Hand-over after the visit to the nursery service company

The customer places and maintains machines at bedding-plant growers and builds its own equipment. It needs a plug seedling transplanter, which lifts young plants from dense trays and sets them in sales packs. Growers can't find enough hands for this in spring. Plan for 30 machines a year.

**Plants and containers**
- Plug trays are 540 x 280 mm and 47 mm high to the rim, with 9 x 18 cells at 30 mm pitch. A filled plug weighs 50 g.
- Seedlings stand up to 80 mm above the soil.
- Packs are up to 250 mm wide and 50 to 100 mm deep. Their plants stand 40 to 100 mm apart, and each grower has his own spacing.
- Three seedlings are moved at a time, 2,400 an hour.
- The machine must meet the middle of a cell within 2 mm.
- Trays are laid on by hand, up to 25 mm askew. Up to 15 kg of packs stand in the machine at once.

**Place**
- The floor space is 3.2 x 2.2 m. The machine is moved between greenhouses each season by hand, on concrete, through doors 2.2 m wide and 2.2 m high. It may weigh 650 kg.
- Trays and packs travel 800 to 1,000 mm above the floor. Trays go in at one end and packs come out at the other.
- The supply is a 230 V, 16 A single-phase socket, with 1,000 W to be drawn, and air at 5 bar.
- The air is damp, with wet peat and splashes. Electrical housings need IP54.

**People**
- One person loads and one takes packs away. Nobody may reach the moving parts. Opening the guard must stop the machine, and both people need a stop button within reach.
- If power or air fails, nothing may drop.

---

## What the plants ask of the motion

At 2,400 seedlings an hour, three at a time, a cycle may take 4.5 s.

The deepest pack sets the lift. A plug 47 mm long must pass over 80 mm of leaves in a pack 100 mm deep, so the gripper tips must rise to 47 + 80 + 100 = 227 mm above the carrying surface. They must also come down to the tray's rim at 47 mm. That is 180 mm of travel. I choose 200 mm, from 47 to 247 mm.

## Two belts, because the steps differ

A single belt carrying trays and packs would be narrower. But a tray advances 30 mm a row and a pack advances by its own spacing, so each needs its own drive. Two belts, 600 mm wide, run side by side at 912 mm height, and a portal spans both. They extend about 840 mm beyond the guard, which leaves room to lay down a 540 mm tray.

Each head could have its own lift, but that means three vertical drives crowded together. Instead the whole beam rises, with the three heads running along it. The price is that all heads go down together and the lift moves about 37 kg (estimated).

## Bringing three heads to 30 mm

A fixed gripper bar can't serve every pack spacing, so each head has its own motor. That motor is 42 mm across, already wider than the cell pitch. The carriages are 88 mm wide with a 10 mm buffer between them, so they close to 98 mm. The outer fingers therefore sit on side plates that reach 68 mm inward, and 98 - 68 = 30 mm. The fingers are 22 mm wide, which leaves 8 mm between them.

All heads share one module 1.5 rack. The gearmotor gives 0.85 N m on an 18 mm pinion radius, or 47 N. Accelerating an estimated 2.4 kg at 5 m/s² takes 12 N.

## Gripping soil and sparing leaves

Four 2 mm spring-steel needles enter each plug, leaning 8° inward. Over the 40 mm stroke the front and rear pairs close from 18 to about 7 mm apart and pinch the soil. Jaws would need room between neighbouring cells.

The needles run in brass tubes 108 mm long with stainless caps. These carry the finger's body at least 91 mm above the plug, so an 80 mm seedling stands between the tubes. A 16 mm bore cylinder pushes with 201 mm² x 0.5 MPa = 100 N, or 25 N a needle. The free needle, 54 mm to the axis of its yoke, buckles at π² x 190,000 x 0.785 / 54² = 505 N. Its point, 40 mm out of the cap and free at the end, does so at 230 N.

## A lift that doesn't fall

The beam hangs on two AT10 belts over 28-tooth pulleys, joined by a 20 mm cross shaft. The worm gearmotor gives 18 N m / 0.0446 m, or about 400 N, at 560 mm/s. The lift weighs about 363 N, so unaided the motor would have almost nothing left for acceleration.

Two 25 mm bore cylinders carry the weight instead: 2 x 412 mm² x 0.44 MPa = 363 N. The worm doesn't lock itself. A pilot-operated check valve on each cylinder traps the air when power or supply fails.

At the 960 N peak, each pulley takes 480 N x 0.0446 m = 21.4 N m, against the coupling's 50 N m. The long run to the right pulley twists by 21,400 x 1,272 / (77,000 x 15,708) = 0.0225 rad, so that end lags by 1.0 mm. It recovers as the lift settles. The shaft is split, so the beam can be levelled before the coupling is clamped. A bearing on each side of each pulley keeps the belt pull from bending a free shaft end.

## Leading trays to the needles

Roller guides leave 280.5 mm for the 280 mm tray. Their lead-ins flare by about 31 mm to catch a tray laid askew. Beside the picking row, steel lips lap the rim by 5 mm, 2 mm above it, so the tray can't rise with the plugs.

Each belt has a 300 W worm gearmotor of the lift's motor size. It pulls 17 N m / 0.028 m = 607 N, while 15 kg sliding at a friction of 0.5 needs 74 N. Packs leave over a 5 mm gap onto roller tracks 17 mm lower. The tracks are level, so each pack is pushed on by the next.

## Making thirty a year

Thirty machines don't repay moulds or casting patterns. The frame, portal and guard are sawn from anodised 6063 slotted profile and bolted into the core bores, so most joints need only a cross hole and a tap. Castor brackets are laser-cut S235, welded and powder coated. Cabinets are folded and welded sheet steel.

Carriages and finger bodies are milled from 6061 plate. The roller and motor holes of a carriage are made in one set-up, because their spacing sets the gear mesh. Needle holders start as drawn brass tube, which avoids drilling a long 2.2 mm bore.

Belts, gearmotors, cylinders, V rollers and tracks, pulleys, roller tracks, castors and gas stays are bought.

## Wires, air and stopping

Two side cabinets hold the supplies, the safety relay and three drive cards. A box on the top beam holds the three head cards and the valves, which keeps the moving lines short. One conduit loops from it to each head with the motor, encoder, switch and air lines.

A coded switch below the door and four stop buttons open the safety relay. One button is on the keypad, one on the gate's post beside the ramp, and two are on the belts' outer sides near the loading end. The relay drops two contactors in series and vents the needle cylinders and the check valves' pilots.

## Building and reaching it

The base frame comes first, then the conveyors, guides and ramp. The portal follows, and the beam goes in with its heads already fitted. Shaft, belts and balancers come next, then the electrics, guard, door and hanging guides.

The front door is 1,146 mm wide and swings up 50°. Its two 400 N stays act on a 39 mm lever when shut and 100 mm when open. That gives 31 and 80 N m, or about 44 N m shut once compression and a hot day raise the gas pressure, against an estimated door weight of 51 and 65 N m, so the door stays shut under its own weight and stays up once fully open. A belt gearmotor comes off without disturbing the roller's bearing. A new conveyor belt has to be spliced in place.

## Check against the brief

- **Three at a time:** met, with three heads. Whether the needles draw a 50 g plug from its cell and carry it safely is to be tested.
- **2,400 an hour:** to be tested. At 5 m/s², four 180 mm lifts take 1.7 s, two 660 mm traverses 1.6 s and the needles 0.3 s. That is 3.6 s against 4.5 s, before any wait that the current limit causes.
- **Within 2 mm:** to be tested. Guide play is 0.5 mm and gear backlash 0.25 mm; belt slip shifts the tray lengthways as well.
- **Trays, seedlings and packs:** met for size and spacing, but with no reserve at the bottom: the tips reach the 47 mm rim just as the lift touches its lower buffers. The lower stop blocks must be set further down their slots. The deflector is reset by hand for each pack width. Packs must leave to the left of the ramp's gate bar, which is only 70 mm above the rollers.
- **25 mm askew:** met, 31 mm.
- **15 kg of packs:** met on belt pull.
- **Floor space and doors:** met. The machine is 2,917 mm long at full belt take-up, 1,925 mm wide with the keypad and 1,995 mm high. The open door rises to about 2.3 m, so it must be shut for moving.
- **650 kg:** met, 550 kg. On uneven concrete two diagonal castors may carry up to 275 kg each, 70 kg more than the common 205 kg ones bear, so they are rated at 300 kg. Rolling it by hand takes about 550 x 9.81 x 0.03 = 162 N on level concrete, and more to start: a job for two.
- **Carrying height:** met, 912 mm on the belts and 895 mm on the ramp. Trays go in at the rear and packs come out at the front. Emptied trays have no ramp and must be lifted off their belt.
- **230 V, 16 A and 5 bar:** met. Even at a power factor of 0.6, 956 W draws 6.9 A. The needle cylinders are sized for 5 bar, the balancers for 4.4 bar.
- **1,000 W:** to be tested, with a limit in the controller. All motors at their rating would draw 3 x 7.5 A x 48 V + 3 x 3.3 A x 24 V = 1.3 kW. The master card therefore holds them to 800 W together. With 41 W for the logic and supplies of 88% efficiency, the machine should draw (800 + 41) / 0.88 = 956 W at most. That efficiency is assumed; below 84% the limit must come down. The belts may then have to wait for the lift, which costs cycle time.
- **IP54:** to be tested at the keypad, whose housing holds the mains switch. Bare sheets on its walls would let splashes in, so front and back each lie on a foam gasket, pressed from 2 to 1 mm by screws all round, at most 160 mm apart. The side walls are 10 mm thick to take these screws, and sealant fills the corner joints. A splash test must prove it. The cabinets' fans and filters are IP54, but their lids, on foam pressed from 7 to 5 mm, need the same test. The head box is bought as IP66, and sealing washers close its two fixing holes, but its conduits are open at the heads and must be sealed round the leads. The mains inlet is bought as IP67 and the separate stop buttons as IP65. The protection of the motors, photocell, air valves, and door, home and pressure switches is still to be confirmed.
- **Damp and wet peat:** not shown. The rack, pinions, V tracks and V rollers are plain or blackened steel, which rusts. Stainless or plated ones, or an oiling interval, have to be worked out.
- **No reach to moving parts:** missed. The pack outlet is 273 mm high and the fingers are about 330 mm behind it, so an arm can get in. The loading opening is as high, with the lift beam about 740 mm inside it. Both need a tunnel or a light curtain. It has to be worked out how long and how low the tunnels must be, or how trays and packs pass a curtain without stopping the machine. The belts' end rollers turn outside the guard without covers, and need them. These must clear the tray belt's 10 mm cleat and the tail rollers' take-up, yet leave no gap that draws fingers in.
- **Stop on opening:** met by the layout; stopping time is to be tested.
- **Stop buttons within reach:** met. Buttons on the rear legs would be about 0.9 m from the belts' far end, and the keypad's is about 1.1 m from the end of the ramp. So each belt has one on its outer side, about 0.5 m from the middle of its end, and the one on the gate's post is about 0.5 m from the middle of the ramp's end.
- **Nothing drops:** missed. The check valves hold the lift, but a leak would let it sink slowly, as there is no brake. The lift's gearmotor needs a spring-applied one that holds the whole weight, 363 N x 0.0446 m = 16.2 N m at the cross shaft, with a reserve for stopping it. That reserve has to be worked out, as do the brake's room behind the motor, where the first head's conduit passes, its current, for which the logic supply has only 0.8 A left, and its release through the safety relay. The needle cylinders are vented in a stop, so plugs in the air then hang by friction alone; whether they stay is to be tested. Their valves lose current too, and must be of a kind that then keeps the needles out, or the last air could withdraw them.
- **Thirty a year:** met, with no dedicated moulds or casting tools.

The model that follows has no tunnels or light curtains, no covers on the end rollers and no brake on the lift, and the machine can't be released without them.

design.py (build123d, millimetres) builds the pieces and their assembly, and ends with product, the parts list, where each made piece names the folder of its shop programs. Its other words: bodies: what moves as one, the first standing still; joins: how the copies of a body hold; joints: a tree, each at 0 in the pose drawn; stops: copies that meet at the end of a range; loops: pins that close a linkage; couples: gears, screws, belts and cables; cables: drawn only; order: each copy with the way it comes from, and how far; show: about six seconds of the product at work; carries: the load of its use; yearly: how many are made in a year; spec: the ratings, loads, sizes and flows of such a product; drives: what moves each axis; tools: tool points with their payload. Part 1 of 5:

FILE: design.py
"""Plug seedling transplanter with three heads: two belts under a portal whose beam rises and falls."""

import functools
import math
from collections import defaultdict, namedtuple
from contextlib import contextmanager

from build123d import *


X, Y, Z = Vector(1, 0, 0), Vector(0, 1, 0), Vector(0, 0, 1)
SIDES = (1, -1)
UP = (Align.CENTER, Align.CENTER, Align.MIN)
DOWN = (Align.CENTER, Align.CENTER, Align.MAX)

# ---------------------------------------------------------------- sizes

# Slotted profiles. The 8 mm slot takes the slot nuts of both series; the core bore is a tap drill's size.
SLOT = 8.2
Series = namedtuple("Series", "pitch lip cavity shoulder floor depth bore wall")
S45 = Series(45, 4, 19, 7, 14, 12.5, 6.8, 2.5)
S32 = Series(32, 2.5, 14, 5.5, 7, 9.5, 5, 2)
Section = namedtuple("Section", "series w h closed")
P45, P45X90, P90, P45X135 = (Section(S45, w, h, "") for w, h in ((45, 45), (45, 90), (90, 90), (45, 135)))
BAR32, CORNER32 = Section(S32, 32, 32, "S"), Section(S32, 32, 32, "SW")
BAR45X32, OPEN45X32 = Section(S32, 45, 32, "S"), Section(S32, 45, 32, "")
CELL, BAR, WIDE_BAR, CAP = 45, 32, 45, 4
HALF = CELL / 2
CORES = (-HALF, HALF)

# Base frame
LEG, LEG_X, LEG_Y = 90, 860, (38.5, 1143.5)
LEG_FOOT, LEG_TOP, LEG_HOLES_Z = 240, 1211, 1163
LEG_IN, RAIL_X = LEG_X - LEG / 2, LEG_X + HALF
BAY = (LEG_Y[0] + LEG / 2, LEG_Y[1] - LEG / 2)
BEAM_Z, LOW_BEAM_Z, RAIL_Z = 745, 582.5, (602.5, LEG_TOP - HALF)
DECK = BEAM_Z + LEG / 2
BAY_Z = (RAIL_Z[0] + HALF, RAIL_Z[1] - HALF)
BRACKET_T, BRACKET_H, BRACKET_ROWS = 6, 230, (60, 110, 160, 210)
WHEEL_PLATE, WHEEL_PLATE_T, GUSSET = (124, -235, 57), 10, (110, 105)
CASTOR_Y, CASTOR_BOLTS, CASTOR_D, CASTOR_TRAIL = -170, (40, 40), 200, 45
CASTOR_H = LEG_FOOT - WHEEL_PLATE_T

# Portal
PORTAL_Y, COLUMN_X, COLUMN_TOP = 545, 815, 1865
COLUMN_IN, COLUMN_FACE = COLUMN_X - LEG / 2, PORTAL_Y - LEG / 2
TOP_BEAM_Z = COLUMN_TOP - HALF
PILLOW_X, PILLOW_H, PILLOW_BOLTS, PILLOW_FOOT, PILLOW_SPACER = 665, 33.3, 47.5, (127, 14, 38), (40, 30, 127)  # UCP204
SHAFT_D, SHAFT_Z, LIFT_GEAR_X = 20, TOP_BEAM_Z - HALF - PILLOW_SPACER[1] - PILLOW_H, -560
IDLER_Z = SHAFT_Z - 715
SHAFT_END, COUPLING_X, COUPLING, COUPLING_SLIT, COUPLING_SCREWS = COLUMN_IN - 3, 575, (50, 76), 1.6, (17, 24)
BLOCK_T, BLOCK_H, BLOCK_BOLTS, IDLER_PLATE_T, IDLER_BOLTS = 16, 124, 52, 12, 64
PULLEY_TEETH, PULLEY_D, PULLEY_X, LIFT_BELT_W, LIFT_BELT_T = 28, 87.3, 712.5, 25, 2.5  # AT10
PULLEY_HUB = COLUMN_IN - BLOCK_T - PULLEY_X
LIFT_GEAR, LIFT_WORM = (70, 100, 50, 72), 40  # width, length, above and below the shaft; the worm's offset
SEAT_PLAY, SEAT_CHAMFER, SHAFT_CHAMFER, BEARING_FLOAT = 0.01, 0.5, 1, 0.5  # the outer rings stand still and slide into H7 seats
BEARINGS = {"6003": (17, 22.8, 35, 10), "6004": (20, 27, 42, 12)}  # bore, inner ring, outside, width

# Lift, as it stands: 45 above its lowest place
LIFT_DOWN, LIFT_UP = 45, 155
TRACK_W, TRACK_H, TRACK_V, V_ROOT, V_ROLLER_D = 44, 14, 11, 13, 34
TONGUE, DOWEL = (8, 0.8), (8, 16)  # they find the slots of the profiles
V_SPREAD, V_STAND = TRACK_W / 2 + V_ROOT + 0.05, 20
LIFT_TRACK_X, LIFT_TRACK_Z, LIFT_TRACK_SCREWS = COLUMN_X - HALF, (1090, 1530), (40, 160, 280, 400)
LIFT_PLATE_X, LIFT_PLATE_Z, LIFT_PLATE_T, LIFT_ROLLER_Z = (684, 850), (1140, 1400), 12, (1160, 1340)
BEAM_BACK = COLUMN_FACE - V_STAND - LIFT_PLATE_T
BEAM_FRONT, LIFT_BEAM_Z, BEAM_END, END_PLATE_T = BEAM_BACK - CELL, 1237.5, 800, 8
TIE_BAR = 20
BELT_CLAMP, CLAMP_BOLTS, CLAMP_PLATE_T, BELT_PITCH = (50, 160), (17, 55), 15, 10  # the AT10 clamp plate for a 25 belt
BELT_RUN = PORTAL_Y - PULLEY_D / 2
BALANCE_X, BALANCE_Y, BALANCE_Z, BALANCE_STROKE, BALANCE_FOOT_Z = COLUMN_X + HALF, 440, 1595, 220, 1359
STOP_BLOCK, LIFT_BUFFER, LIFT_SWITCH_LEAD, SWITCH_GAP = (44, 24, 38), (20, 15), 20, 1.5

# Heads
MODULE, PINION_TEETH, BACKLASH = 1.5, 24, 0.25
TOOTH_PITCH, PINION_R = math.pi * MODULE, MODULE * PINION_TEETH / 2
RACK_TEETH, RACK_H, RACK_T = 338, 30, 12
RACK_LENGTH = RACK_TEETH * TOOTH_PITCH
RACK_Z, HEAD_TRACK_Z = LIFT_BEAM_Z + CELL + 18, LIFT_BEAM_Z - CELL
BEAM_SCREWS, RACK_DOWELS = (-750, -500, -250, 0, 250, 500, 750), (-720, -220, 220, 720)
HOME_FLAG, HOME_FLAG_AT, HOME_SWITCH_Z = (310, 44, 2), (-635, 1272), 1260
PINION_HUB, PINION_HUB_D, PINION_FACE, MOTOR_SHAFT = 8, 20, 10, 8
HEAD_X, HEAD_BUFFER, HEAD_BUFFER_Z = (-612, 155, 645), (15, 10), (-12, 48)
CARRIAGE_W, CARRIAGE_Z, CARRIAGE_T, CARRIAGE_ROLLERS, HEAD_MOTOR_X = 88, (1112, 1388), 10, 26, 20
CARRIAGE_FRONT = BEAM_FRONT - V_STAND - CARRIAGE_T
HEAD_PITCH, FINGER_PITCH = CARRIAGE_W + HEAD_BUFFER[1], 30
HEAD_REACH, FINGER_OFFSET = BEAM_END - HEAD_BUFFER[1] - CARRIAGE_W / 2, HEAD_PITCH - FINGER_PITCH
MOUNT_Z, MOUNT_H, MOUNT_T = 1150, 70, 10  # centre and side plates

# Finger: heights are taken from the tips of the caps.
TIP_Z, FINGER_W, FINGER_BACK, FINGER_TOE, FINGER_SPINE = 1004, 22, 55, 32, 11
FINGER_Y = CARRIAGE_FRONT - MOUNT_T - FINGER_BACK
NEEDLE_D, NEEDLE_X, NEEDLE_Y, NEEDLE_TILT, NEEDLE_STROKE = 2, 5, 9, 8, 40
FINGER_NOSE = 14
FINGER_FOOT, FINGER_ARM, YOKE_Z, YOKE_D, YOKE_L, YOKE_FLAT = 112, (184, 198), 164, 8, 18, 3
HOLDER_START, HOLDER_SEAT, HOLDER_TUBE, HOLDER_SEAT_D, NEEDLE_BORE = 4, 94, (6, 1.9), 5, 2.1  # the seedling stands between the holders
NEEDLE_PLATE_H, NEEDLE_PLATE_T, NEEDLE_BOSS, NEEDLE_LENGTH, NEEDLE_THREAD, NEEDLE_POINT = 18, 4, (14, 10), 172, 12, 0.8
TILT_SIN, TILT_COS = math.sin(math.radians(NEEDLE_TILT)), math.cos(math.radians(NEEDLE_TILT))
YOKE_Y = NEEDLE_Y + YOKE_Z * TILT_SIN / TILT_COS
HOLDER_L, HOLDER_SHOULDER = FINGER_FOOT - HOLDER_START, HOLDER_SEAT - HOLDER_START
HOLDER = [(1.8, 0), (2.01, 0.5), (2.01, 6), (HOLDER_TUBE[0] / 2, 6), (HOLDER_TUBE[0] / 2, HOLDER_SHOULDER),
          (HOLDER_SEAT_D / 2 + 0.015, HOLDER_SHOULDER), (HOLDER_SEAT_D / 2 + 0.015, HOLDER_L - 0.5), (HOLDER_SEAT_D / 2 - 0.3, HOLDER_L)]
HOLDER_CAP = [(1.6, 0), (3, 3), (3, 10)]

# Conveyors
LANE_X, LANE_W, BELT_W, BELT_T, BELT_Z = 380, 620, 600, 2, 912
ROLLER_D, ROLLER_WALL, ROLLER_L, ROLLER_Y = 54, 4, 616, (-190, 2000)
ROLLER_Z = BELT_Z - BELT_T - ROLLER_D / 2
PLUG_D, PLUG_L, PLUG_TIGHT = 47, 20, 0.09
CROWN, CROWN_L = 0.4, 120  # it centres the belt
CROWNED = [(ROLLER_D / 2 - CROWN, 0), (ROLLER_D / 2, CROWN_L), (ROLLER_D / 2, ROLLER_L - CROWN_L), (ROLLER_D / 2 - CROWN, ROLLER_L)]
SIDE_T, SIDE_Z, SIDE_Y = 15, (815, 915), (-150, 1960)
SIDE_OUT = LANE_W / 2 + SIDE_T
BED_T, BED_FLANGE, BED_L, BED_JOINT = 2, 42, 1058, 1  # two lengths, which meet over the middle cross member
MEMBER_Y, RETURN_ROD_D, RETURN_ROD_Z = (100, 900, 1700), 20, 843
BEARING_PLATE_T, BEARING_PLATE_H, BEARING_PLATE_L, BEARING_PLATE_SLOTS = 14, 66, 130, (65, 105)
JOURNAL_NECK = SIDE_OUT - ROLLER_L / 2
STUB_JOURNAL = [(PLUG_D / 2 - 0.5, -PLUG_L), ((PLUG_D + PLUG_TIGHT) / 2, 1.5 - PLUG_L), ((PLUG_D + PLUG_TIGHT) / 2, 0), (11, 0), (11, JOURNAL_NECK), (8.5, JOURNAL_NECK), (8.5, JOURNAL_NECK + 10.5), (8, JOURNAL_NECK + 11)]
DRIVE_JOURNAL = [*STUB_JOURNAL[:-1], (6.99, JOURNAL_NECK + 10.5), (6.99, 84.5), (6.5, 85)]
BELT_GEAR_W, BELT_GEAR_D, BELT_WORM, BELT_GEAR_TOP, GEAR_BOLTS = 54, 66, 30, 42, 19
GEAR_FLANGE, GEAR_FLANGE_SCREWS, GEAR_FLANGE_HOLE = (108, 60, 8), 22, 20
JOURNAL_KEY, SHAFT_KEY, JOURNAL_KEY_Z, CENTRE_DEPTH = (5, 28, 3), (6, 32, 3.5), 66, 3  # DIN 6885: width, length, depth in the shaft
MOTOR_D, MOTOR_L, ENCODER_D, ENCODER_L, MOTOR_SOCKET = 76, 173, 54, 33, (30, 22, 34)
JACK_BLOCK, TAKE_UP, JACK_SCREW = (14, 60, 14), 12, 45  # the tail roller is set by TAKE_UP each way
CLEAT_Y = -160

# Guard and door
GUARD_X, GUARD_Y, GUARD_FOOT, GUARD_TOP = 899, (16, 1166), LEG_TOP + CAP, 1985
GUARD_IN, GUARD_Z = GUARD_X - BAR / 2, (GUARD_FOOT + BAR / 2, GUARD_TOP - BAR / 2)
ROOM_Y, ROOM_Z = (GUARD_Y[0] + BAR / 2, GUARD_Y[1] - BAR / 2), (GUARD_FOOT + BAR, GUARD_TOP - BAR)
MULLION_X = 599.5
MULLION_IN, MULLION_OUT = MULLION_X - WIDE_BAR / 2, MULLION_X + WIDE_BAR / 2
HINGE_Y, HINGE_Z, HINGE_X, HINGE_W, DOOR_GAP, DOOR_ANGLE = 400, GUARD_TOP + 5, 400, 60, 4, 50
ROOF_BAR_Y, DOOR_BACK = HINGE_Y + DOOR_GAP / 2 + BAR / 2, HINGE_Y - DOOR_GAP / 2
DOOR_X, DOOR_FOOT = MULLION_IN - DOOR_GAP - BAR / 2, ROOM_Z[0] + 3
DOOR_IN = DOOR_X - BAR / 2
SILL_END, SILL_Z = 908, LEG_TOP - 10
SILL_Y = (LEG_Y[0] - LEG / 2 - BAR / 2, LEG_Y[1] + LEG / 2 + BAR / 2)
PANE_T, PANE_LAP, SEAL_W, SEAL_T, SEAL_SQUEEZE = 5, 4.5, 18, 2.5, 0.5
STAY_EAR, STAY_FIXED, STAY_DOOR, STAY_EYE, STAY_TRAVEL = 565, (312, 1940), (59, 1908), 20, 68.2
STAY_LENGTH = math.dist(STAY_FIXED, STAY_DOOR)
HANDLE_BOLTS = 45
FASTENER_PLATE = (20, 13, 2)

# Ramp and guides
RAMP_Y, RAMP_X, RAMP_BAR_X, RAMP_CROSS_Y = -868, (-60, 690), 656, (-847, -252)
RAMP_Z, SPINE_L = DECK + BAR / 2, LEG_Y[1] + LEG / 2 - RAMP_Y
RAMP_DECK = DECK + 2 * BAR
TRACKS, TRACK_X, TRACK_PITCH = 9, 583, 77.5
Rail = namedtuple("Rail", "width depth wheel axle")
RAMP_RAIL, GUIDE_RAIL, WHEEL_PITCH = Rail(36, 36, 26, 28), Rail(24, 14, 16, 10), 30  # the guides leave lanes of 617
RAMP_WHEELS, GUIDE_WHEELS, RAMP_TRACK_Y = 21, 38, -864  # the tracks end 5 from the belt
POST_Y, POST_Z, LEFT_POST_Y = -475, (500, 965), -678
GATE_X, GATE_Y, GATE_W, GATE_T = (410, 834), -468, 64, 18
GUIDE_Z, GUIDE_Y, GUIDE_TRACK_Y, GUIDE_SCREWS = 945, (19, 1260), 45, (95, 575, 1025)
WHEEL_LINE = GUIDE_RAIL.axle + GUIDE_RAIL.wheel / 2
LEAD_IN_H, LEAD_IN_T, LEAD_IN_R, LEAD_IN_FOOT, LEAD_IN_SCREWS = 30, 4, 5, 56, (11, 33)
LEAD_IN_CREST, LEAD_IN_RISE, LEAD_IN_FLARE, LEAD_IN_L = WHEEL_LINE - 0.5, 30, 12, 150  # the angles are in degrees
HOLD_DOWN, HOLD_DOWN_LAP, HOLD_DOWN_SCREWS = (51, 120, 4), 5, 40
CENTRE_POSTS, CENTRE_POST_Z = (82, 258, 1100), (1025, 1110)
HANGER, HANGER_TOP, HANGER_HOLES, SLIDING_GUIDE_X = (20, 12), 1222, range(980, 1080, 10), -387
CLAMP_W, CLAMP_H, CLAMP_BACK, CLAMP_DEPTH, CLAMP_FOOT = 44, 30, 4, 25, (28, 8)
CLAMP_PLAY, CLAMP_RELIEF = 0.3, (6, 2)  # a hole in each corner of the window, and how far it stands inside
DEFLECTOR_X, DEFLECTOR_T, DEFLECTOR_Z, DEFLECTOR_LIP = 262, 2, (918, 1058), (56, 28)
DEFLECTOR_FOOT, DEFLECTOR_TOP, DEFLECTOR_HANGER_Z, DEFLECTOR_BLUNT = (-575, 15), (-412, 240), 960, 5
RESTRAINT, RESTRAINT_Z = (20, 30, 285), 995
RESTRAINT_FOOT, RESTRAINT_SCREWS = (20, 80, 15), (27, 53)
SENSOR_Y, FEELER_ARM, FEELER_REST, FEELER_SWING = 440, 45, 21, 23

# Enclosures
SHEET_T, CORNER_RELIEF, CORNER_GAP, FRAME_T, FRAME_LAP, STANDOFF_H = 1.5, 1, 0.3, 3, 12, 8
Cabinet = namedtuple("Cabinet", "y depth bay entries wiring")
CABINETS = (Cabinet(280, 90, (BAY[0], COLUMN_FACE), 7, 78), Cabinet(845, 150, (COLUMN_FACE + LEG, BAY[1]), 6, 135))  # drive and power
CABINET, CABINET_FRONT, CABINET_Z, CABINET_OPENING, FRAME_SCREWS = (350, 500), -RAIL_X - HALF, sum(BAY_Z) / 2, (330, 470), 140
LID, LID_SCREWS, GASKET = (400, 548), (190, 264), (12, 7)  # the standoffs leave 5 for the gasket
PANEL, PANEL_T, PANEL_Y, PANEL_SCREWS = (320, 410), 4, 25, (135, 95)
ENTRY_PITCH, ENTRY_Y, FAN_Y, FAN_CUT, FAN_HOOD, FAN_SCREWS = 42, -215, 175, 92, (116, 116, 12), 51
HEAD_BOX, HEAD_BOX_AT, HEAD_BOX_SEAM, HEAD_GLANDS, HEAD_GLAND_Z = (240, 190, 160), (-20, 1783), 66, (-42, -2, 38, 78), 54
BOX_WALL, BOX_R, BOX_SEAT, BOX_BOSS, BOX_BOSSES = 3, 12, 24, 6, ((75, 60), (-75, 60), (75, -80), (-75, -80))
BOX_SCREWS, BOX_FIXING = (HEAD_BOX[0] / 2 - BOX_R, HEAD_BOX[1] / 2 - BOX_R), 45
HEAD_ENTRY, HEAD_PANEL_T, HEAD_CARDS, MANIFOLD_Y = (50, 36), 3, (76, -12), 67
CARD, CARD_HOLES, MASTER_CARD, MASTER_HOLES, BOARD_T, CARD_CORNER = (72, 110), (31.5, 50.5), (120, 80), (55, 35), 1.6, 3
CARD_PLUGS = {"power": (-25, -4), "motor": (0, -30.5), "encoder": (-16, 49), "switch": (0, 49), "valve": (14, 49), "bus in": (-30, 34), "bus out": (30, 34)}
PLUG_PEGS, PLUG_PEG_D = {"power": (-5.33, 5.62), "motor": (5.62, 3.48)}, 1.8  # from the middle of its pins to the peg of a Molex Mega-Fit header
MASTER_PLUGS, PLUG_H = {"bus": (-38, -33), "buttons": (-12, -33), "keys": (26, -33), "display": (0, 33)}, 12
KEYPAD, KEYPAD_AT, KEYPAD_TILT, KEYPAD_SKIN, KEYPAD_BAR, KEYPAD_SIDE, KEYPAD_GASKET_T = (420, 415, 113), (-790, -268, 1278), 22, 3, 12, 10, 1
ARM_Z, ARM_L, KEYPAD_POST_Y = SILL_Z - BAR / 2 - HALF, 232, -212
DISPLAY, DISPLAY_AT, BUTTON_X, BUTTON_Y = (130, 80), (-62, 295), (98, 143), (355, 288, 221, 154)
SWITCH_AT, FASCIA, FASCIA_AT, KEY_TAIL = (120, 68), (345, 352), (2, 205), (-62, 228)
LEGEND, LEGEND_DROP, FASCIA_SCREWS = (22, 16, 1), 32, (60, 167)
EARTH_STUD, FLOOR_STUD, LID_STUD, PANEL_STUD, CABINET_STUD = (30, 50), 65, (-140, 0), (142, -45), (155, -205)
FRAME_EARTH_Z, TAIL_STOP, RAMP_STOP_Z = 1165, (1760, 864), 900
REGULATOR_Z, DUMP_VALVE_Z, BALANCE_REGULATOR_Z, AIR_SET = 980, 790, 660, (62, 84, 4)

# ---------------------------------------------------------------- pieces, their places and their hole series

CLEARANCE = {3: 3.4, 4: 4.5, 5: 5.5, 6: 6.6, 8: 9, 10: 11}
PITCH = {2: 0.4, 3: 0.5, 4: 0.7, 5: 0.8, 6: 1, 8: 1.25, 10: 1.5, 12: 1.75, 16: 2}
LENGTHS = (6, 8, 10, 12, 16, 20, 25, 30, 35, 40, 45, 50, 55, 60, 70, 80, 90, 100)
CAP_HEADS = {3: (5.5, 3, 2.5), 4: (7, 4, 3), 5: (8.5, 5, 4), 6: (10, 6, 5), 8: (13, 8, 6), 10: (16, 10, 8)}
BUTTON_HEADS = {3: (5.7, 1.65, 2), 4: (7.6, 2.2, 2.5), 5: (9.5, 2.75, 3), 6: (10.5, 3.3, 4), 8: (14, 4.4, 5)}

Bore = namedtuple("Bore", "kind at along d depth pitch", defaults=(0,))  # kind: clear, sink, ream, tap, blind tap or core tap
PIECES, HOLES, PLACES, BODIES, NUTS = {}, defaultdict(list), defaultdict(list), defaultdict(list), defaultdict(list)
JOINS, JOINTS, COUPLES, LOOPS, STOPS, DRIVES, TOOLS = [], [], [], [], [], [], []
BENCHES = [("frame", [])]


class Copy(str):
    """A copy's name, which knows its piece, its place and its body."""


def piece(title=None, **data):
    """Lists a piece. Its function gives the blank; the holes of the screws and pins that the layout puts through it follow."""

    def enter(blank):
        @functools.cache
        def make():
            with BuildPart() as part:
                add(blank())
                for hole in make.holes:
                    with Locations(Plane(hole.at, z_dir=hole.along)):
                        Cylinder(hole.d / 2, hole.depth, align=UP, mode=Mode.SUBTRACT)
                        if hole.kind == "blind tap":
                            Cylinder((hole.d - hole.pitch) / 2, hole.depth + 3 * hole.pitch, align=UP, mode=Mode.SUBTRACT)
            return part.part

        make.title = title or blank.__name__[5:].replace("_", " ").capitalize()
        make.blank, make.holes = blank, HOLES[make.title]
        PIECES[make.title] = dict(data) if "bought" in data else dict(data, folder=blank.__name__[5:])
        return make

    return enter


def made(material, finish):
    return piece(material=material, finish=finish)


def bought(name, finish, material, grams=None, threads=(), title=None):
    return piece(title, bought=name, finish=finish, material=material, **({"grams": grams} if grams else {}), **({"threads": list(threads)} if threads else {}))


def thread(male, d, start, end, pitch=None):
    return {"male": male, "d": d, "pitch": pitch or PITCH[d], "from": list(start), "to": list(end)}


def at(origin, z=Z, x=None, y=None):
    if x is None:
        x = y.cross(z) if y is not None else X if abs(z.X) < 0.9 else Y
    return Plane(origin, x_dir=x, z_dir=z)


def spot(plane, x=0, y=0, z=0):
    return plane.from_local_coords((x, y, z))


def moved(plane, x=0, y=0, z=0):
    return at(spot(plane, x, y, z), plane.z_dir, plane.x_dir)


def corners(half):
    return [(u * half[0], v * half[1]) for u in SIDES for v in SIDES]


def rounded(vector, digits=4):
    return tuple(round(v, digits) + 0.0 for v in vector)


def enlist(make, plane, body=None):
    PLACES[make.title].append(plane.location)
    copy = Copy(f"{make.title}-{len(PLACES[make.title])}")
    copy.piece, copy.plane, copy.body = make.title, plane, body or BENCHES[-1][0]
    BODIES[copy.body].append(copy)
    return copy


def step(names, way, travel, **words):
    if way is not None:
        words = {"from": rounded(way), "travel": travel, **words}
    BENCHES[-1][1].append({"put": names, **words})


def put(make, plane, way=None, travel=120, body=None, **words):
    """Adds a copy, which comes from the direction of way."""
    copy = enlist(make, plane, body)
    step([copy], way, travel, **words)
    return copy


def also(make, plane, body=None):
    """Adds another part of the bought unit that was put last."""
    copy = enlist(make, plane, body)
    BENCHES[-1][1][-1]["put"].append(copy)
    return copy


@contextmanager
def bench(name, way=None, travel=120, body=None, **words):
    """What is put inside is built aside and then goes in as one."""
    BENCHES.append((body or BENCHES[-1][0], []))
    yield
    steps = BENCHES.pop()[1]
    BENCHES[-1][1].append({"group": name, "steps": steps})
    step(["@" + name], way, travel, **words)


def bore(copy, kind, point, along, d, depth, pitch=0):
    here = copy.plane.to_local_coords(Vector(point))
    hole = Bore(kind, rounded(here), rounded(copy.plane.to_local_coords(Vector(point) + along) - here), d, round(depth, 3), pitch)
    from_behind = hole._replace(at=rounded(Vector(hole.at) + Vector(hole.along) * depth), along=rounded(-Vector(hole.along)))
    if hole not in HOLES[copy.piece] and from_behind not in HOLES[copy.piece]:
        HOLES[copy.piece].append(hole)


def tap(copy, point, along, d, depth, pitch=None, kind="tap"):
    bore(copy, kind, point, along, d, depth, pitch or PITCH[d])


def fasten(screw, d, point, along, stack, into, sink=0, slot=None, wall=None, core=False, reach=None, handle=None, hole=None, path=None):
    """A screw from point along an axis, through the stack of (copy, thickness), its head sunk by sink.
    It ends in a slot nut (slot: the series), a wall tapped right through, a profile's core, or a blind thread."""
    point, grip = Vector(point), sum(t for _, t in stack)
    reach = reach or (slot.depth - 0.5 if slot else wall + 2 if wall else 3 * d if core else 2 * d)
    length = max(n for n in LENGTHS if n <= grip - sink + reach)
    if sink:
        bore(stack[0][0], "sink", point, along, math.ceil((CAP_HEADS if screw is cap_screw else BUTTON_HEADS)[d][0] + 0.4), sink)
    face = point
    for copy, thickness in stack:
        if copy:
            bore(copy, "clear", face, along, hole or CLEARANCE[d], thickness)
        face += along * thickness
    if slot:
        nut = enlist(slot_nut(slot, d), at(face, -along, into.plane.z_dir), into.body)
        NUTS[into].append((into.plane.to_local_coords(face).Z, nut))
    elif wall:
        tap(into, face, along, d, wall)
    elif into:
        tap(into, face, along, d, length - grip + sink + 2 * PITCH[d], kind="core tap" if core else "blind tap")
    way_in = {"path": path} if path else {"way": -along, "travel": length + sink + 2}
    return put(screw(d, length), at(point + along * sink, -along, handle), body=(into or stack[0][0]).body, **way_in)


def bolt(point, along, through, thickness, into):
    """Butts a 45 profile to another: an M8 bolt goes through the one into the other's core."""
    fasten(cap_screw, 8, point, along, [(through, thickness)], into, sink=14, core=True)


def connect(centre, along, through, into, thickness=BAR, crossed=False, slid_in=None):
    """Butts a 32 profile to another. The screw's head bears on the core; where two screws cross, on a steel plate in the far slot.
    That plate is loaded with the slot nuts, unless it is slid in now from the direction of slid_in."""
    screw, sink = (button_screw, thickness - S32.lip - FASTENER_PLATE[2]) if crossed else (cap_screw, 10 if thickness == BAR else 13)
    start = Vector(centre) - along * (thickness / 2)
    seat = at(start + along * sink, along, through.plane.z_dir)
    if slid_in:
        put(make_fastener_plate, seat, slid_in, BAR, through.body)
    elif crossed:
        NUTS[through].append((through.plane.to_local_coords(seat.origin).Z, enlist(make_fastener_plate, seat, through.body)))
    fasten(screw, 6, start, along, [(through, thickness)], into, sink=sink, core=True)


def join(a, b, how):
    JOINS.append([a, b, how])


def with_slot_nuts(steps):
    """A profile gets its slot nuts from its first end, the farthest first, before it goes in."""
    out = []
    for one in steps:
        if "group" in one:
            out.append({**one, "steps": with_slot_nuts(one["steps"])})
        elif nuts := NUTS.get(profile := one["put"][0]):
            loading = [{"put": [nut], "from": rounded(-profile.plane.z_dir), "travel": round(z + 30)} for z, nut in sorted(nuts, reverse=True)]
            out += [{"group": f"{profile} with nuts", "steps": [{"put": [profile]}, *loading]}, {**one, "put": [f"@{profile} with nuts"]}]
        else:
            out.append(one)
    return out


def placed(make):
    return [place * make() for place in PLACES[make.title]]


# ---------------------------------------------------------------- shapes that several pieces share

EXTRUDED = ("aluminium 6063-T6", "anodised aluminium")
PLATE = ("aluminium 6061-T6", "anodised aluminium")
BLACK_PLATE = ("aluminium 6061-T6", "#1c1e20 aluminium")
SHEET = ("aluminium 5052-H32", "anodised aluminium")
BLACK_STEEL = ("mild steel S235", "black paint")
TURNED = ("free-cutting steel 11SMnPb30", "zinc steel")
STAINLESS = ("stainless steel 304", "stainless steel")
GREY_SHEET = ("steel DC01", "#c4c6c2 paint")
CLEAR = ("PC", "clear")


@functools.cache
def outline(section):
    """A slotted profile's cross-section. A closed face keeps the slot's room behind its wall."""
    s, w, h = section.series, section.w, section.h
    xs, ys = ([(k - (n - 1) / 2) * s.pitch for k in range(n)] for n in (w // s.pitch, h // s.pitch))
    room = [(s.cavity / 2, s.lip), (s.cavity / 2, s.shoulder), (s.floor / 2, s.depth)]
    room = [*room, *((-u, v) for u, v in reversed(room))]
    faces = {"S": [Location((x, -h / 2), 0) for x in xs], "E": [Location((w / 2, y), 90) for y in ys],
             "N": [Location((x, h / 2), 180) for x in xs], "W": [Location((-w / 2, y), 270) for y in ys]}
    corner = [(size / 2 - s.wall, max(cores) + s.cavity / 2 + s.wall) for size, cores in ((w, xs), (h, ys))]
    web = s.pitch - s.cavity - 2 * s.wall - 1
    with BuildSketch() as sketch:
        RectangleRounded(w, h, s.wall)
        for side, places in faces.items():
            with Locations(*places):
                Polygon(*room, align=None, mode=Mode.SUBTRACT)
                if side not in section.closed:
                    Rectangle(SLOT, 2 * s.lip + 1, mode=Mode.SUBTRACT)
        with Locations(*[(x, y) for x in xs for y in ys]):
            Circle(s.bore / 2, mode=Mode.SUBTRACT)
        with GridLocations(sum(corner[0]), sum(corner[1]), 2, 2):
            Rectangle(corner[0][0] - corner[0][1], corner[1][0] - corner[1][1], mode=Mode.SUBTRACT)
        for x in xs[1:]:
            with Locations((x - s.pitch / 2, 0)):
                Rectangle(web, h - 2 * s.wall, mode=Mode.SUBTRACT)
        for y in ys[1:]:
            with Locations((0, y - s.pitch / 2)):
                Rectangle(w - 2 * s.wall, web, mode=Mode.SUBTRACT)
    return sketch.sketch


def bar(section, length):
    with BuildPart() as part:
        extrude(outline(section), length, dir=Z)
    return part.part


def plate(w, h, t, r=0, centre=(0, 0)):
    with BuildPart() as part:
        with BuildSketch():
            with Locations(centre):
                RectangleRounded(w, h, r) if r else Rectangle(w, h)
        extrude(amount=t)
    return part.part


def angle(w, h, t, length):
    """A piece of angle: its legs lie along x and y, its length about z = 0."""
    with BuildPart() as part:
        with BuildSketch():
            Polygon((0, 0), (w, 0), (w, t), (t, t), (t, h), (0, h), align=None)
        extrude(amount=length / 2, both=True)
    return part.part


def turned(profile, hole=0):
    """A round piece from its (radius, z) points."""
    with BuildPart() as part:
        with BuildSketch(Plane.XZ):
            Polygon((hole / 2, profile[0][1]), *profile, (hole / 2, profile[-1][1]), align=None)
        revolve(axis=Axis.Z)
    return part.part


def steps_of(*sizes, start=0):
    """The (radius, z) points of a row of (diameter, length) steps."""
    points = []
    for d, length in sizes:
        points += [(d / 2, start), (d / 2, start := start + length)]
    return points


def channel_section(plane, width, depth, t):
    with BuildSketch(plane) as sketch:
        RectangleRounded(width, 2 * depth + 8 * t, 2 * t, align=(Align.CENTER, Align.MIN))
        with Locations((0, t)):
            RectangleRounded(width - 2 * t, 2 * depth + 6 * t, t, align=(Align.CENTER, Align.MIN), mode=Mode.SUBTRACT)
        Rectangle(width, depth, align=(Align.CENTER, Align.MIN), mode=Mode.INTERSECT)
    return sketch.sketch


def tray(w, h, depth, t=SHEET_T):
    """A folded box whose four walls meet edge to edge for the weld; the bends' inner radius is the thickness."""
    root = 2 * t + CORNER_RELIEF
    with BuildPart() as part:
        extrude(channel_section(Plane.XZ, w, depth, t), h / 2 - root, both=True)
        extrude(channel_section(Plane.YZ, h, depth, t), w / 2 - root, both=True)
        with BuildSketch(Plane.XY.offset(root)):
            with GridLocations(w - t, 0, 2, 1):
                Rectangle(t, h - 2 * (t + CORNER_GAP))
            with GridLocations(0, h - t, 1, 2):
                Rectangle(w - 2 * (t + CORNER_GAP), t)
        extrude(amount=depth - root)
    return part.part


def pane(w, h):
    """A pane for an opening of w by h; its corners are cut to pass the posts."""
    with BuildPart() as part:
        with BuildSketch() as sketch:
            Rectangle(w + 2 * PANE_LAP, h + 2 * PANE_LAP)
            chamfer(sketch.vertices(), 2 * PANE_LAP + 1)
        extrude(amount=PANE_T)
    return part.part


def seal(w, h):
    """The strip round a pane: a U that the slot squeezes, and a lip that presses on the bar to each side, both by about a fifth."""
    groove = 2 * PANE_LAP
    with BuildPart() as part:
        with Locations((0, 0, PANE_T / 2)):
            Box(w + 2 * SEAL_SQUEEZE, h + 2 * SEAL_SQUEEZE, SEAL_W)
            Box(w + groove + 4, h - 2, SLOT + 2 * SEAL_SQUEEZE)
            Box(w - 2, h + groove + 4, SLOT + 2 * SEAL_SQUEEZE)
            Box(w - 2 * SEAL_T, h - 2 * SEAL_T, SEAL_W, mode=Mode.SUBTRACT)
            Box(w + groove, h + groove, PANE_T, mode=Mode.SUBTRACT)
    return part.part


def keyway(key, z, radius):
    """The room for a key on the +x side of a shaft."""
    with BuildPart() as part:
        with BuildSketch(Plane((radius - key[2], 0, z), x_dir=Z, z_dir=X)):
            SlotOverall(key[1], key[0])
        extrude(amount=key[0])
    return part.part


def keyed_bore(d, key, length):
    with BuildPart() as part:
        with BuildSketch():
            Circle(d / 2)
            Rectangle(d / 2 - key[2] + key[0] + 0.3, key[0], align=(Align.MIN, Align.CENTER))
        extrude(amount=length, both=True)
    return part.part


# ---------------------------------------------------------------- standard parts


def hex_socket(across, top, depth):
    with BuildPart() as part:
        with BuildSketch(Plane.XY.offset(top)):
            RegularPolygon(across / 2, 6, major_radius=False)
        extrude(amount=-depth)
    return part.part


@functools.cache
def cap_screw(d, length):
    @piece(f"Cap screw M{d}x{length}", bought=f"ISO4762 M{d}x{length}", finish="stainless steel")
    def make_cap_screw():
        head, height, key = CAP_HEADS[d]
        with BuildPart() as part:
            add(turned(steps_of((d, length), (head, height), start=-length)))
            add(hex_socket(key, height, height * 0.55), mode=Mode.SUBTRACT)
        return part.part

    return make_cap_screw


@functools.cache
def button_screw(d, length):
    @piece(f"Button screw M{d}x{length}", bought=f"ISO7380 M{d}x{length}", finish="stainless steel")
    def make_button_screw():
        head, height, key = BUTTON_HEADS[d]
        with BuildPart() as part:
            add(turned([*steps_of((d, length), (head, height * 0.2), start=-length), (head * 0.39, height * 0.7), (key * 0.6, height)]))
            add(hex_socket(key, height, height * 0.6), mode=Mode.SUBTRACT)
        return part.part

    return make_button_screw


@functools.cache
def set_screw(d, length):
    @piece(f"Set screw M{d}x{length}", bought=f"ISO4026 M{d}x{length}")
    def make_set_screw():
        with BuildPart() as part:
            Cylinder(d / 2, length, align=DOWN)
            add(hex_socket(d / 2, 0, 2), mode=Mode.SUBTRACT)
        return part.part

    return make_set_screw


@functools.cache
def slot_nut(series, d):
    back = series.depth - 1.5

    @bought(f"T-slot nut M{d} with a spring ball, slot 8, series {series.pitch}", "zinc steel", "steel", threads=[thread(False, d, (0, 0, -1), (0, 0, -back))], title=f"Slot nut {series.pitch} M{d}")
    def make_slot_nut():
        half = [(SLOT / 2 - 0.2, -1), (SLOT / 2 - 0.2, -series.lip), (series.cavity / 2 - 0.5, -series.lip), (series.cavity / 2 - 0.5, -series.shoulder), (series.floor / 2, -back)]
        with BuildPart() as part:
            with BuildSketch(Plane.YZ):
                Polygon(*half, *((-u, v) for u, v in reversed(half)), align=None)
            extrude(amount=9, both=True)
            Cylinder(d / 2, back, align=DOWN, mode=Mode.SUBTRACT)
        return part.part

    return make_slot_nut


@bought("fastener plate for M6, slot 8, series 32", "zinc steel", "steel")
def make_fastener_plate():
    with BuildPart() as part:
        add(plate(*FASTENER_PLATE, 1))
        Cylinder(CLEARANCE[6] / 2, FASTENER_PLATE[2], align=UP, mode=Mode.SUBTRACT)
    return part.part


@piece(bought=f"ISO2338 {DOWEL[0]}x{DOWEL[1]}")
def make_dowel():
    r, length = DOWEL[0] / 2, DOWEL[1]
    return turned([(r - 0.8, 0), (r, 0.8), (r, length - 0.8), (r - 0.8, length)])


def hex_nut(across, height, d):
    with BuildPart() as part:
        with BuildSketch():
            RegularPolygon(across / 2, 6, major_radius=False)
            Circle(d / 2, mode=Mode.SUBTRACT)
        extrude(amount=height)
    return part.part


@piece(bought=f"ISO4017 M6x{JACK_SCREW}", finish="stainless steel")
def make_jack_screw():
    with BuildPart() as part:
        add(hex_nut(10, 4, 5))
        add(turned(steps_of((6, JACK_SCREW + 4), start=-JACK_SCREW)))
    return part.part


@piece(bought="ISO4032 M2", finish="stainless steel")
def make_needle_nut():
    return hex_nut(4, 1.6, 2)


@piece(bought="ISO4032 M4", finish="stainless steel")
def make_fascia_nut():
    return hex_nut(7, 3.2, 4)


FOOT_NUT_H = 14.8


@piece(bought="ISO4032 M16")
def make_foot_nut():
    return hex_nut(24, FOOT_NUT_H, 16)


@piece(bought="ISO4035 M6", finish="stainless steel")
def make_small_lock_nut():
    return hex_nut(10, 3, 6)


@piece(bought="ISO4035 M10x1.25", finish="stainless steel")
def make_large_lock_nut():
    return hex_nut(16, 5, 10)


@bought("cylinder nose nut M22x1.5, ISO 6432", "zinc steel", "steel", 35, [thread(False, 22, (0, 0, 0), (0, 0, 11), 1.5)])
def make_nose_nut():
    return hex_nut(32, 11, 22)


EARTH_WASHER_T = 0.5


@bought("serrated lock washer DIN 6798 A 4.3", "stainless steel", "steel")
def make_earth_washer():  # its teeth bite through the anodising
    return turned(steps_of((8, EARTH_WASHER_T)), 4.3)


@bought("lock nut M8x1, 13 across, 4 thick", "nickel", "brass", 3, [thread(False, 8, (0, 0, 0), (0, 0, 4), 1)])
def make_switch_nut():
    return hex_nut(13, 4, 8)


STANDOFF_D = {3: 4.2, 5: 7.1}


@piece(bought=f"STANDOFF M3x{STANDOFF_H}")
def make_card_standoff():
    return turned(steps_of((STANDOFF_D[3], STANDOFF_H)), 3)


@piece(bought=f"STANDOFF M5x{STANDOFF_H}")
def make_panel_standoff():
    return turned(steps_of((STANDOFF_D[5], STANDOFF_H)), 5)


def bearing_ring(name, inner):
    d, split, outside, width = BEARINGS[name]
    return turned(steps_of((split, width)), d) if inner else turned(steps_of((outside, width)), split + 0.2)


@piece(bought="BEARING 6003")
def make_roller_bearing_inner():
    return bearing_ring("6003", True)


@piece(bought="BEARING 6003")
def make_roller_bearing_outer():
    return bearing_ring("6003", False)


@piece(bought="BEARING 6004")
def make_shaft_bearing_inner():
    return bearing_ring("6004", True)


@piece(bought="BEARING 6004")
def make_shaft_bearing_outer():
    return bearing_ring("6004", False)


@bought("parallel key DIN 6885 A 5x5x28", "steel", "steel")
def make_journal_key():
    return keyway(JOURNAL_KEY, 0, 7)


@bought("parallel key DIN 6885 A 6x6x32", "steel", "steel")
def make_shaft_key():
    return keyway(SHAFT_KEY, 0, SHAFT_D / 2)


def end_cap(w, h, peg, pegs=((0, 0),)):
    with BuildPart() as part:
        add(plate(w, h, CAP, 2.5))
        with Locations(*pegs):
            Cylinder(peg / 2 + 0.04, 6, align=DOWN)
    return part.part


@bought("profile end cap 32x32", "#2b2f33 plastic", "PA6")
def make_small_cap():
    return end_cap(BAR, BAR, S32.bore)


@bought("profile end cap 45x32", "#2b2f33 plastic", "PA6")
def make_wide_cap():
    return end_cap(WIDE_BAR, BAR, S32.bore)


@bought("profile end cap 45x45", "#2b2f33 plastic", "PA6")
def make_arm_cap():
    return end_cap(CELL, CELL, S45.bore)


@bought("profile end cap 90x90", "#2b2f33 plastic", "PA6")
def make_column_cap():
    return end_cap(LEG, LEG, S45.bore, [(x, y) for x in CORES for y in CORES])


@bought("profile end cap 64x18", "#2b2f33 plastic", "PA6")
def make_gate_cap():
    return end_cap(GATE_W, GATE_T, S32.bore, [(-22, 0), (22, 0)])


def close_end(make, profile, z):
    """Presses a cap into the end of a profile that lies at z along it."""
    way = profile.plane.z_dir * (1 if z else -1)
    join(put(make, at(spot(profile.plane, z=z), way, profile.plane.x_dir), way, 10, body=profile.body), profile, "press")


# ---------------------------------------------------------------- base frame


@made(*EXTRUDED)
def make_right_leg():
    return bar(P90, LEG_TOP - LEG_FOOT)


@made(*EXTRUDED)
def make_left_leg():
    return bar(P90, LEG_TOP - LEG_FOOT)


@made(*EXTRUDED)
def make_cross_beam():
    return bar(P90, 2 * LEG_IN)


@made(*EXTRUDED)
def make_low_beam():
    return bar(P45X90, 2 * LEG_IN)


@made(*EXTRUDED)
def make_middle_beam():
    return bar(P90, 2 * LEG_X)


@made(*EXTRUDED)
def make_side_rail():
    return bar(P45, BAY[1] - BAY[0])


@made(*EXTRUDED)
def make_middle_post():
    return bar(P45X90, BAY_Z[1] - BAY_Z[0])


@made(*BLACK_PLATE)
def make_leg_cap():
    return plate(LEG, LEG, CAP, 2.5)


@made("mild steel S235", "zinc steel")
def make_slot_bar():
    with BuildPart() as part:
        Box(16, 6, BRACKET_ROWS[-1] - BRACKET_ROWS[0] + 24, align=UP)
    return part.part


@made(*BLACK_STEEL)
def make_bracket_face():
    return plate(LEG + 2 * BRACKET_T, BRACKET_H, BRACKET_T, centre=(0, BRACKET_H / 2))


@made(*BLACK_STEEL)
def make_bracket_cheek():
    return plate(LEG, BRACKET_H, BRACKET_T, centre=(0, BRACKET_H / 2))


@made(*BLACK_STEEL)
def make_bracket_gusset():
    with BuildPart() as part:
        with BuildSketch():
            Polygon((0, 0), (GUSSET[0], 0), (GUSSET[0], 10), (10, GUSSET[1]), (0, GUSSET[1]), align=None)
        extrude(amount=BRACKET_T)
    return part.part


@made(*BLACK_STEEL)
def make_wheel_plate():
    width, front, back = WHEEL_PLATE
    return plate(width, back - front, WHEEL_PLATE_T, 10, (0, (front + back) / 2))


CASTOR = "swivel castor 200 mm, elastic rubber tyre, 300 kg"


@bought(CASTOR, "zinc steel", "steel", 1500)
def make_castor_fork():
    axle = CASTOR_D / 2 - CASTOR_H
    with BuildPart() as part:
        Box(110, 110, 5, align=DOWN)
        Cylinder(42, 22, align=DOWN)
        with BuildSketch(Plane.YZ):
            Polygon((40, -18), (-45, -18), (-CASTOR_TRAIL - 18, axle - 14), (-CASTOR_TRAIL + 14, axle - 14), align=None)
        extrude(amount=33, both=True)
        with Locations((0, 0, -24)):
            Box(58, 300, CASTOR_H, align=DOWN, mode=Mode.SUBTRACT)
        with Locations((0, -CASTOR_TRAIL, axle)):
            Cylinder(10, 74, rotation=(0, 90, 0))
    return part.part


@bought(CASTOR, "black rubber", "rubber", 1900)
def make_castor_wheel():  # it turns and swivels only when the feet are raised, and is drawn fixed
    r = CASTOR_D / 2
    return turned([(22, -28), (22, -12), (72, -12), (76, -25), (r - 8, -25), (r, -15), (r, 15), (r - 8, 25), (76, 25), (72, 12), (22, 12), (22, 28)], 20.2)


@bought("anti-vibration levelling foot 80, M16 stem", "zinc steel", "steel", 800, [thread(True, 16, (0, 0, 40), (0, 0, LEG_FOOT + 25))])
def make_levelling_foot():
    return turned([(40, 0), (40, 12), (14, 26), (14, 40), (8, 40), (8, LEG_FOOT + 25)])


@made(*CLEAR)
def make_front_bay_pane():
    return pane(COLUMN_FACE - BAY[0], BAY_Z[1] - BAY_Z[0])


@made(*CLEAR)
def make_rear_bay_pane():
    return pane(BAY[1] - COLUMN_FACE - LEG, BAY_Z[1] - BAY_Z[0])


SEALS = {}


def seal_for(make_pane, w, h):
    @bought(f"pane seal strip for slot 8, {2 * (w + h) / 1000:.1f} m", "black rubber", "rubber EPDM", title=make_pane.title.replace("pane", "seal"))
    def make_seal():
        return seal(w, h)

    return SEALS.setdefault(make_pane, make_seal)


def glaze(make_pane, low, high, way, travel):
    """Wraps a pane in its seal and slides it into the slots round the opening from corner low to corner high."""
    low, high = Vector(low), Vector(high)
    size = high - low
    normal, across, up = (X, Y, Z) if not size.X else (-Y, X, Z) if not size.Y else (Z, X, Y)
    plane = at((low + high) / 2 - normal * (PANE_T / 2), normal, across)
    with bench(f"{make_pane.title} {len(PLACES[make_pane.title]) + 1} in its seal", way, travel):
        put(make_pane, plane)
        put(seal_for(make_pane, abs(size.dot(across)), abs(size.dot(up))), plane, in_place="wound")


def leg_with_wheel(side, end, way):
    """end is 1 at the ramp and -1 at the loading end."""
    foot = at((side * LEG_X, LEG_Y[end < 0], LEG_FOOT), Z, X * end)
    forward, outward = -foot.y_dir, X * side
    with bench(f"leg {side} {end}", way):
        leg = put(make_right_leg if side == end else make_left_leg, foot)
        for u in CORES if side == end else ():
            bore(leg, "sink", spot(foot, u, -LEG / 2, LEG_HOLES_Z - LEG_FOOT), -forward, 14, 14)
        rows = [(face, foot.origin + face * (LEG / 2) + Z.cross(face) * u) for face in (forward, outward) for u in CORES]
        bars = [put(make_slot_bar, at(p - face * (S45.lip + 3) + Z * (BRACKET_ROWS[0] - 12), Z, y=face), -Z, BRACKET_H) for face, p in rows]
        with bench(f"bracket {side} {end}", forward + outward, 30):  # fillet welds, MIG
            base = put(make_wheel_plate, moved(foot, z=-WHEEL_PLATE_T))
            plates = [put(make, at(foot.origin + face * (LEG / 2), face, y=Z), Z) for make, face in ((make_bracket_face, forward), (make_bracket_cheek, outward))]
            gusset = put(make_bracket_gusset, at(spot(foot, BRACKET_T / 2, -LEG / 2 - BRACKET_T), -foot.x_dir, forward), forward)
            for a, b in ((plates[0], base), (plates[1], base), (plates[1], plates[0]), (gusset, base), (gusset, plates[0])):
                join(a, b, "weld")
        for k, (face, p) in enumerate(rows):
            for z in BRACKET_ROWS:
                fasten(button_screw, 8, p + face * BRACKET_T + Z * z, -face, [(plates[k // 2], BRACKET_T), (None, S45.lip)], bars[k], wall=6)
        put(make_foot_nut, moved(foot, z=-WHEEL_PLATE_T - FOOT_NUT_H), -Z, 20)
        put(make_levelling_foot, moved(foot, z=-LEG_FOOT), -Z, 60)
        tap(base, foot.origin, -Z, 16, WHEEL_PLATE_T)
        swivel = moved(foot, y=CASTOR_Y, z=-WHEEL_PLATE_T)
        fork = put(make_castor_fork, swivel, -Z, 20)
        also(make_castor_wheel, at(spot(swivel, y=-CASTOR_TRAIL, z=CASTOR_D / 2 - CASTOR_H), X))
        for u in SIDES:
            for v in SIDES:
                fasten(cap_screw, 10, spot(swivel, u * (CASTOR_BOLTS[0] + 3), v * CASTOR_BOLTS[1], -5), Z, [(fork, 5)], base, wall=WHEEL_PLATE_T)
    return leg


def end_frame(end):
    y = LEG_Y[end < 0]
    left = leg_with_wheel(-1, end, None)
    beam = put(make_cross_beam, at((-LEG_IN, y, BEAM_Z), X), X, 20)
    low = put(make_low_beam, at((-LEG_IN, y, LOW_BEAM_Z), X, Z), X, 20)
    legs = {-1: left, 1: leg_with_wheel(1, end, X)}
    for side in SIDES:
        for into, z in ((beam, BEAM_Z - HALF), (beam, BEAM_Z + HALF), (low, LOW_BEAM_Z)):
            for dy in CORES:
                bolt((side * (LEG_X + LEG / 2), y + dy, z), -X * side, legs[side], LEG, into)
    return legs, beam


def base_frame():
    front, front_beam = end_frame(1)
    with bench("rear frame", Y):
        rear, rear_beam = end_frame(-1)

    def side_rail(side, level, travel):
        rail = put(make_side_rail, at((side * RAIL_X, BAY[0], RAIL_Z[level]), Y, y=Z * (1 if level else -1)), X * side if not level else Z, travel)
        bolt((side * RAIL_X, BAY[0] - LEG, RAIL_Z[level]), Y, front[side], LEG, rail)
        bolt((side * RAIL_X, BAY[1] + LEG, RAIL_Z[level]), -Y, rear[side], LEG, rail)
        return rail

    def bolt_post(side, level, rail, post):
        inward = -Z if level else Z
        for dy in CORES:
            bolt(Vector(side * RAIL_X, PORTAL_Y + dy, RAIL_Z[level]) - inward * HALF, inward, rail, CELL, post)

    posts = {}
    for side in SIDES:
        rail = side_rail(side, 0, 60)
        posts[side] = put(make_middle_post, at((side * RAIL_X, PORTAL_Y, BAY_Z[0]), Z, X * side), Z, 20)
        bolt_post(side, 0, rail, posts[side])
    middle = put(make_middle_beam, at((-LEG_X, PORTAL_Y, BEAM_Z), X), Z, 500)
    for side in SIDES:
        for dy in CORES:
            for dz in CORES:
                bolt((side * (RAIL_X + HALF), PORTAL_Y + dy, BEAM_Z + dz), -X * side, posts[side], CELL, middle)
    glaze(make_front_bay_pane, (RAIL_X, BAY[0], BAY_Z[0]), (RAIL_X, COLUMN_FACE, BAY_Z[1]), Z, 650)
    glaze(make_rear_bay_pane, (RAIL_X, COLUMN_FACE + LEG, BAY_Z[0]), (RAIL_X, BAY[1], BAY_Z[1]), Z, 650)
    for side in SIDES:
        bolt_post(side, 1, side_rail(side, 1, 60), posts[side])
    return (front, rear), (front_beam, middle, rear_beam), posts


def copy_of(make, number):
    return next(copy for copies in BODIES.values() for copy in copies if copy == f"{make.title}-{number}")


# ---------------------------------------------------------------- conveyors


def side_bar():
    with BuildPart() as part:
        Box(SIDE_T, SIDE_Z[1] - SIDE_Z[0], SIDE_Y[1] - SIDE_Y[0], align=UP)
    return part.part


@made(*EXTRUDED)
def make_conveyor_side():
    return side_bar()


@made(*EXTRUDED)
def make_plug_conveyor_side():  # it has no return rods, which the cleat would strike
    return side_bar()

@made(*STAINLESS)
def make_slider_bed():
    with BuildPart() as part:
        extrude(channel_section(Plane.XZ, LANE_W, BED_FLANGE, BED_T), BED_L / 2, both=True)
    return part.part


@made(*EXTRUDED)
def make_cross_member():
    return bar(P45, LANE_W - 2 * BED_T)


@made(*PLATE)
def make_return_rod():
    return turned(steps_of((RETURN_ROD_D, LANE_W)))


CONVEYOR_FOOT = (35, 55, 5, 36)


@made(*EXTRUDED)
def make_conveyor_foot():
    return angle(*CONVEYOR_FOOT)


@made(*PLATE)
def make_roller_tube():
    with BuildPart() as part:
        add(turned(CROWNED, ROLLER_D - 2 * ROLLER_WALL))
        with Locations((0, 0, 0), (0, 0, ROLLER_L)):
            Cylinder(PLUG_D / 2, 2 * PLUG_L, mode=Mode.SUBTRACT)
    return part.part


@made(*TURNED)
def make_stub_journal():
    return turned(STUB_JOURNAL)


@made(*TURNED)
def make_drive_journal():
    with BuildPart() as part:
        add(turned(DRIVE_JOURNAL))
        add(keyway(JOURNAL_KEY, JOURNAL_KEY_Z, 7), mode=Mode.SUBTRACT)
        with Locations((0, 0, DRIVE_JOURNAL[-1][1])):  # the tailstock's 60 degree centre
            Cone(0, CENTRE_DEPTH * math.tan(math.radians(30)), CENTRE_DEPTH, align=DOWN, mode=Mode.SUBTRACT)
    return part.part


def bearing_seat(blank, bearing, t):
    """Sinks a bearing's seat into the top face; its shoulder touches the outer ring only."""
    _, _, outside, width = BEARINGS[bearing]
    seat = (outside + SEAT_PLAY) / 2
    with BuildPart() as part:
        add(blank)
        with Locations((0, 0, t)):
            CounterBoreHole(outside / 2 - 3, seat, width + BEARING_FLOAT)
            Cone(seat, seat + SEAT_CHAMFER, SEAT_CHAMFER, align=DOWN, mode=Mode.SUBTRACT)
    return part.part


def roller_plate():
    with BuildPart() as part:
        with BuildSketch():
            Circle(BEARING_PLATE_H / 2)
            Rectangle(BEARING_PLATE_L, BEARING_PLATE_H, align=(Align.MIN, Align.CENTER))
            with Locations(*[(x, 0) for x in BEARING_PLATE_SLOTS]):
                SlotCenterToCenter(2 * TAKE_UP, CLEARANCE[8], mode=Mode.SUBTRACT)
        extrude(amount=BEARING_PLATE_T)
    return bearing_seat(part.part, "6003", BEARING_PLATE_T)


@made(*BLACK_PLATE)
def make_bearing_plate():
    return roller_plate()


@made(*BLACK_PLATE)
def make_drive_plate():
    return roller_plate()


@made(*PLATE)
def make_gear_flange():
    """It takes the gearbox's torque to the drive plate, and is screwed on from outside. The second hole passes a screw of that plate."""
    with BuildPart() as part:
        add(plate(*GEAR_FLANGE, 6, ((GEAR_FLANGE[0] - GEAR_FLANGE[1]) / 2, 0)))
        with Locations((0, 0, GEAR_FLANGE[2]), (BEARING_PLATE_SLOTS[0], 0, GEAR_FLANGE[2])):
            Hole(GEAR_FLANGE_HOLE / 2)
    return part.part


@made(*PLATE)
def make_jack_block():
    return plate(*JACK_BLOCK)


def endless_belt(length, d, t, width):
    """A belt round two wheels at x = 0 and x = length."""
    with BuildPart() as part:
        with BuildSketch():
            with Locations((length / 2, 0)):
                SlotCenterToCenter(length, d + 2 * t)
                SlotCenterToCenter(length, d, mode=Mode.SUBTRACT)
        extrude(amount=width / 2, both=True)
    return part.part


@bought("PVC conveyor belt 600 wide, spliced endless", "#55787c plastic", "rubber")
def make_pack_belt():
    return endless_belt(ROLLER_Y[1] - ROLLER_Y[0], ROLLER_D, BELT_T, BELT_W)


@bought("PVC conveyor belt 600 wide with a cleat, spliced endless", "#55787c plastic", "rubber")
def make_plug_belt():
    with BuildPart() as part:
        add(endless_belt(ROLLER_Y[1] - ROLLER_Y[0], ROLLER_D, BELT_T, BELT_W))
        with Locations((CLEAT_Y - ROLLER_Y[0], BELT_Z - ROLLER_Z, 0)):
            Box(10, 10, BELT_W - 10, align=(Align.CENTER, Align.MIN, Align.CENTER))
    return part.part


BELT_DRIVE = "brushed DC worm gear motor 48 V 300 W, output 17 N m at 100 rpm, gearbox 30:1, with encoder"
LIFT_DRIVE = "brushed DC worm gear motor 48 V 300 W, output 18 N m at 120 rpm, gearbox 25:1, with encoder"
BRUSH_Z = MOTOR_L - 26


def dc_motor():
    r = MOTOR_D / 2
    with BuildPart() as part:
        add(turned([(r, 0), (r, 14), (r - 1, 14), (r - 1, MOTOR_L - 12), (r, MOTOR_L - 12), (r, MOTOR_L), *steps_of((ENCODER_D - 2, ENCODER_L - 5), (ENCODER_D, 5), start=MOTOR_L)]))
        with Locations((0, 0, MOTOR_L + ENCODER_L)):  # the screws of the encoder's cover
            with PolarLocations(20, 2):
                Cylinder(2.75, 1.5, align=UP)
        with Locations((0, 0, 7)):  # and those of the flange
            with PolarLocations(r, 4, 45):
                Cylinder(2.5, 4, rotation=(0, 90, 0), mode=Mode.SUBTRACT)
    return part.part


def motor_socket():
    with BuildPart() as part:
        with Locations((0, MOTOR_D / 2 - 4, MOTOR_L - 2)):
            Box(*MOTOR_SOCKET, align=(Align.CENTER, Align.MIN, Align.MAX))
        fillet(part.edges().filter_by(Axis.Y), 3)
        add(dc_motor(), mode=Mode.SUBTRACT)
    return part.part


@bought("screw cap M16x1 of a carbon holder", "black plastic", "bakelite", threads=[thread(True, 16, (0, 0, 0), (0, 0, 4), 1)])
def make_carbon_cap():
    return turned([(8, 0), (8, 11), (6, 13)])


def gear_output(d, key, width):
    with BuildPart() as part:
        add(turned(steps_of((44, 1.5), (d + 10, width - 3), (44, 1.5), start=-width / 2)))
        add(keyed_bore(d, key, width), mode=Mode.SUBTRACT)
    return part.part


def output_room(d, width):
    return turned(steps_of((44.4, 1.7), (d + 10.2, width - 3.4), (44.4, 1.7), start=-width / 2))
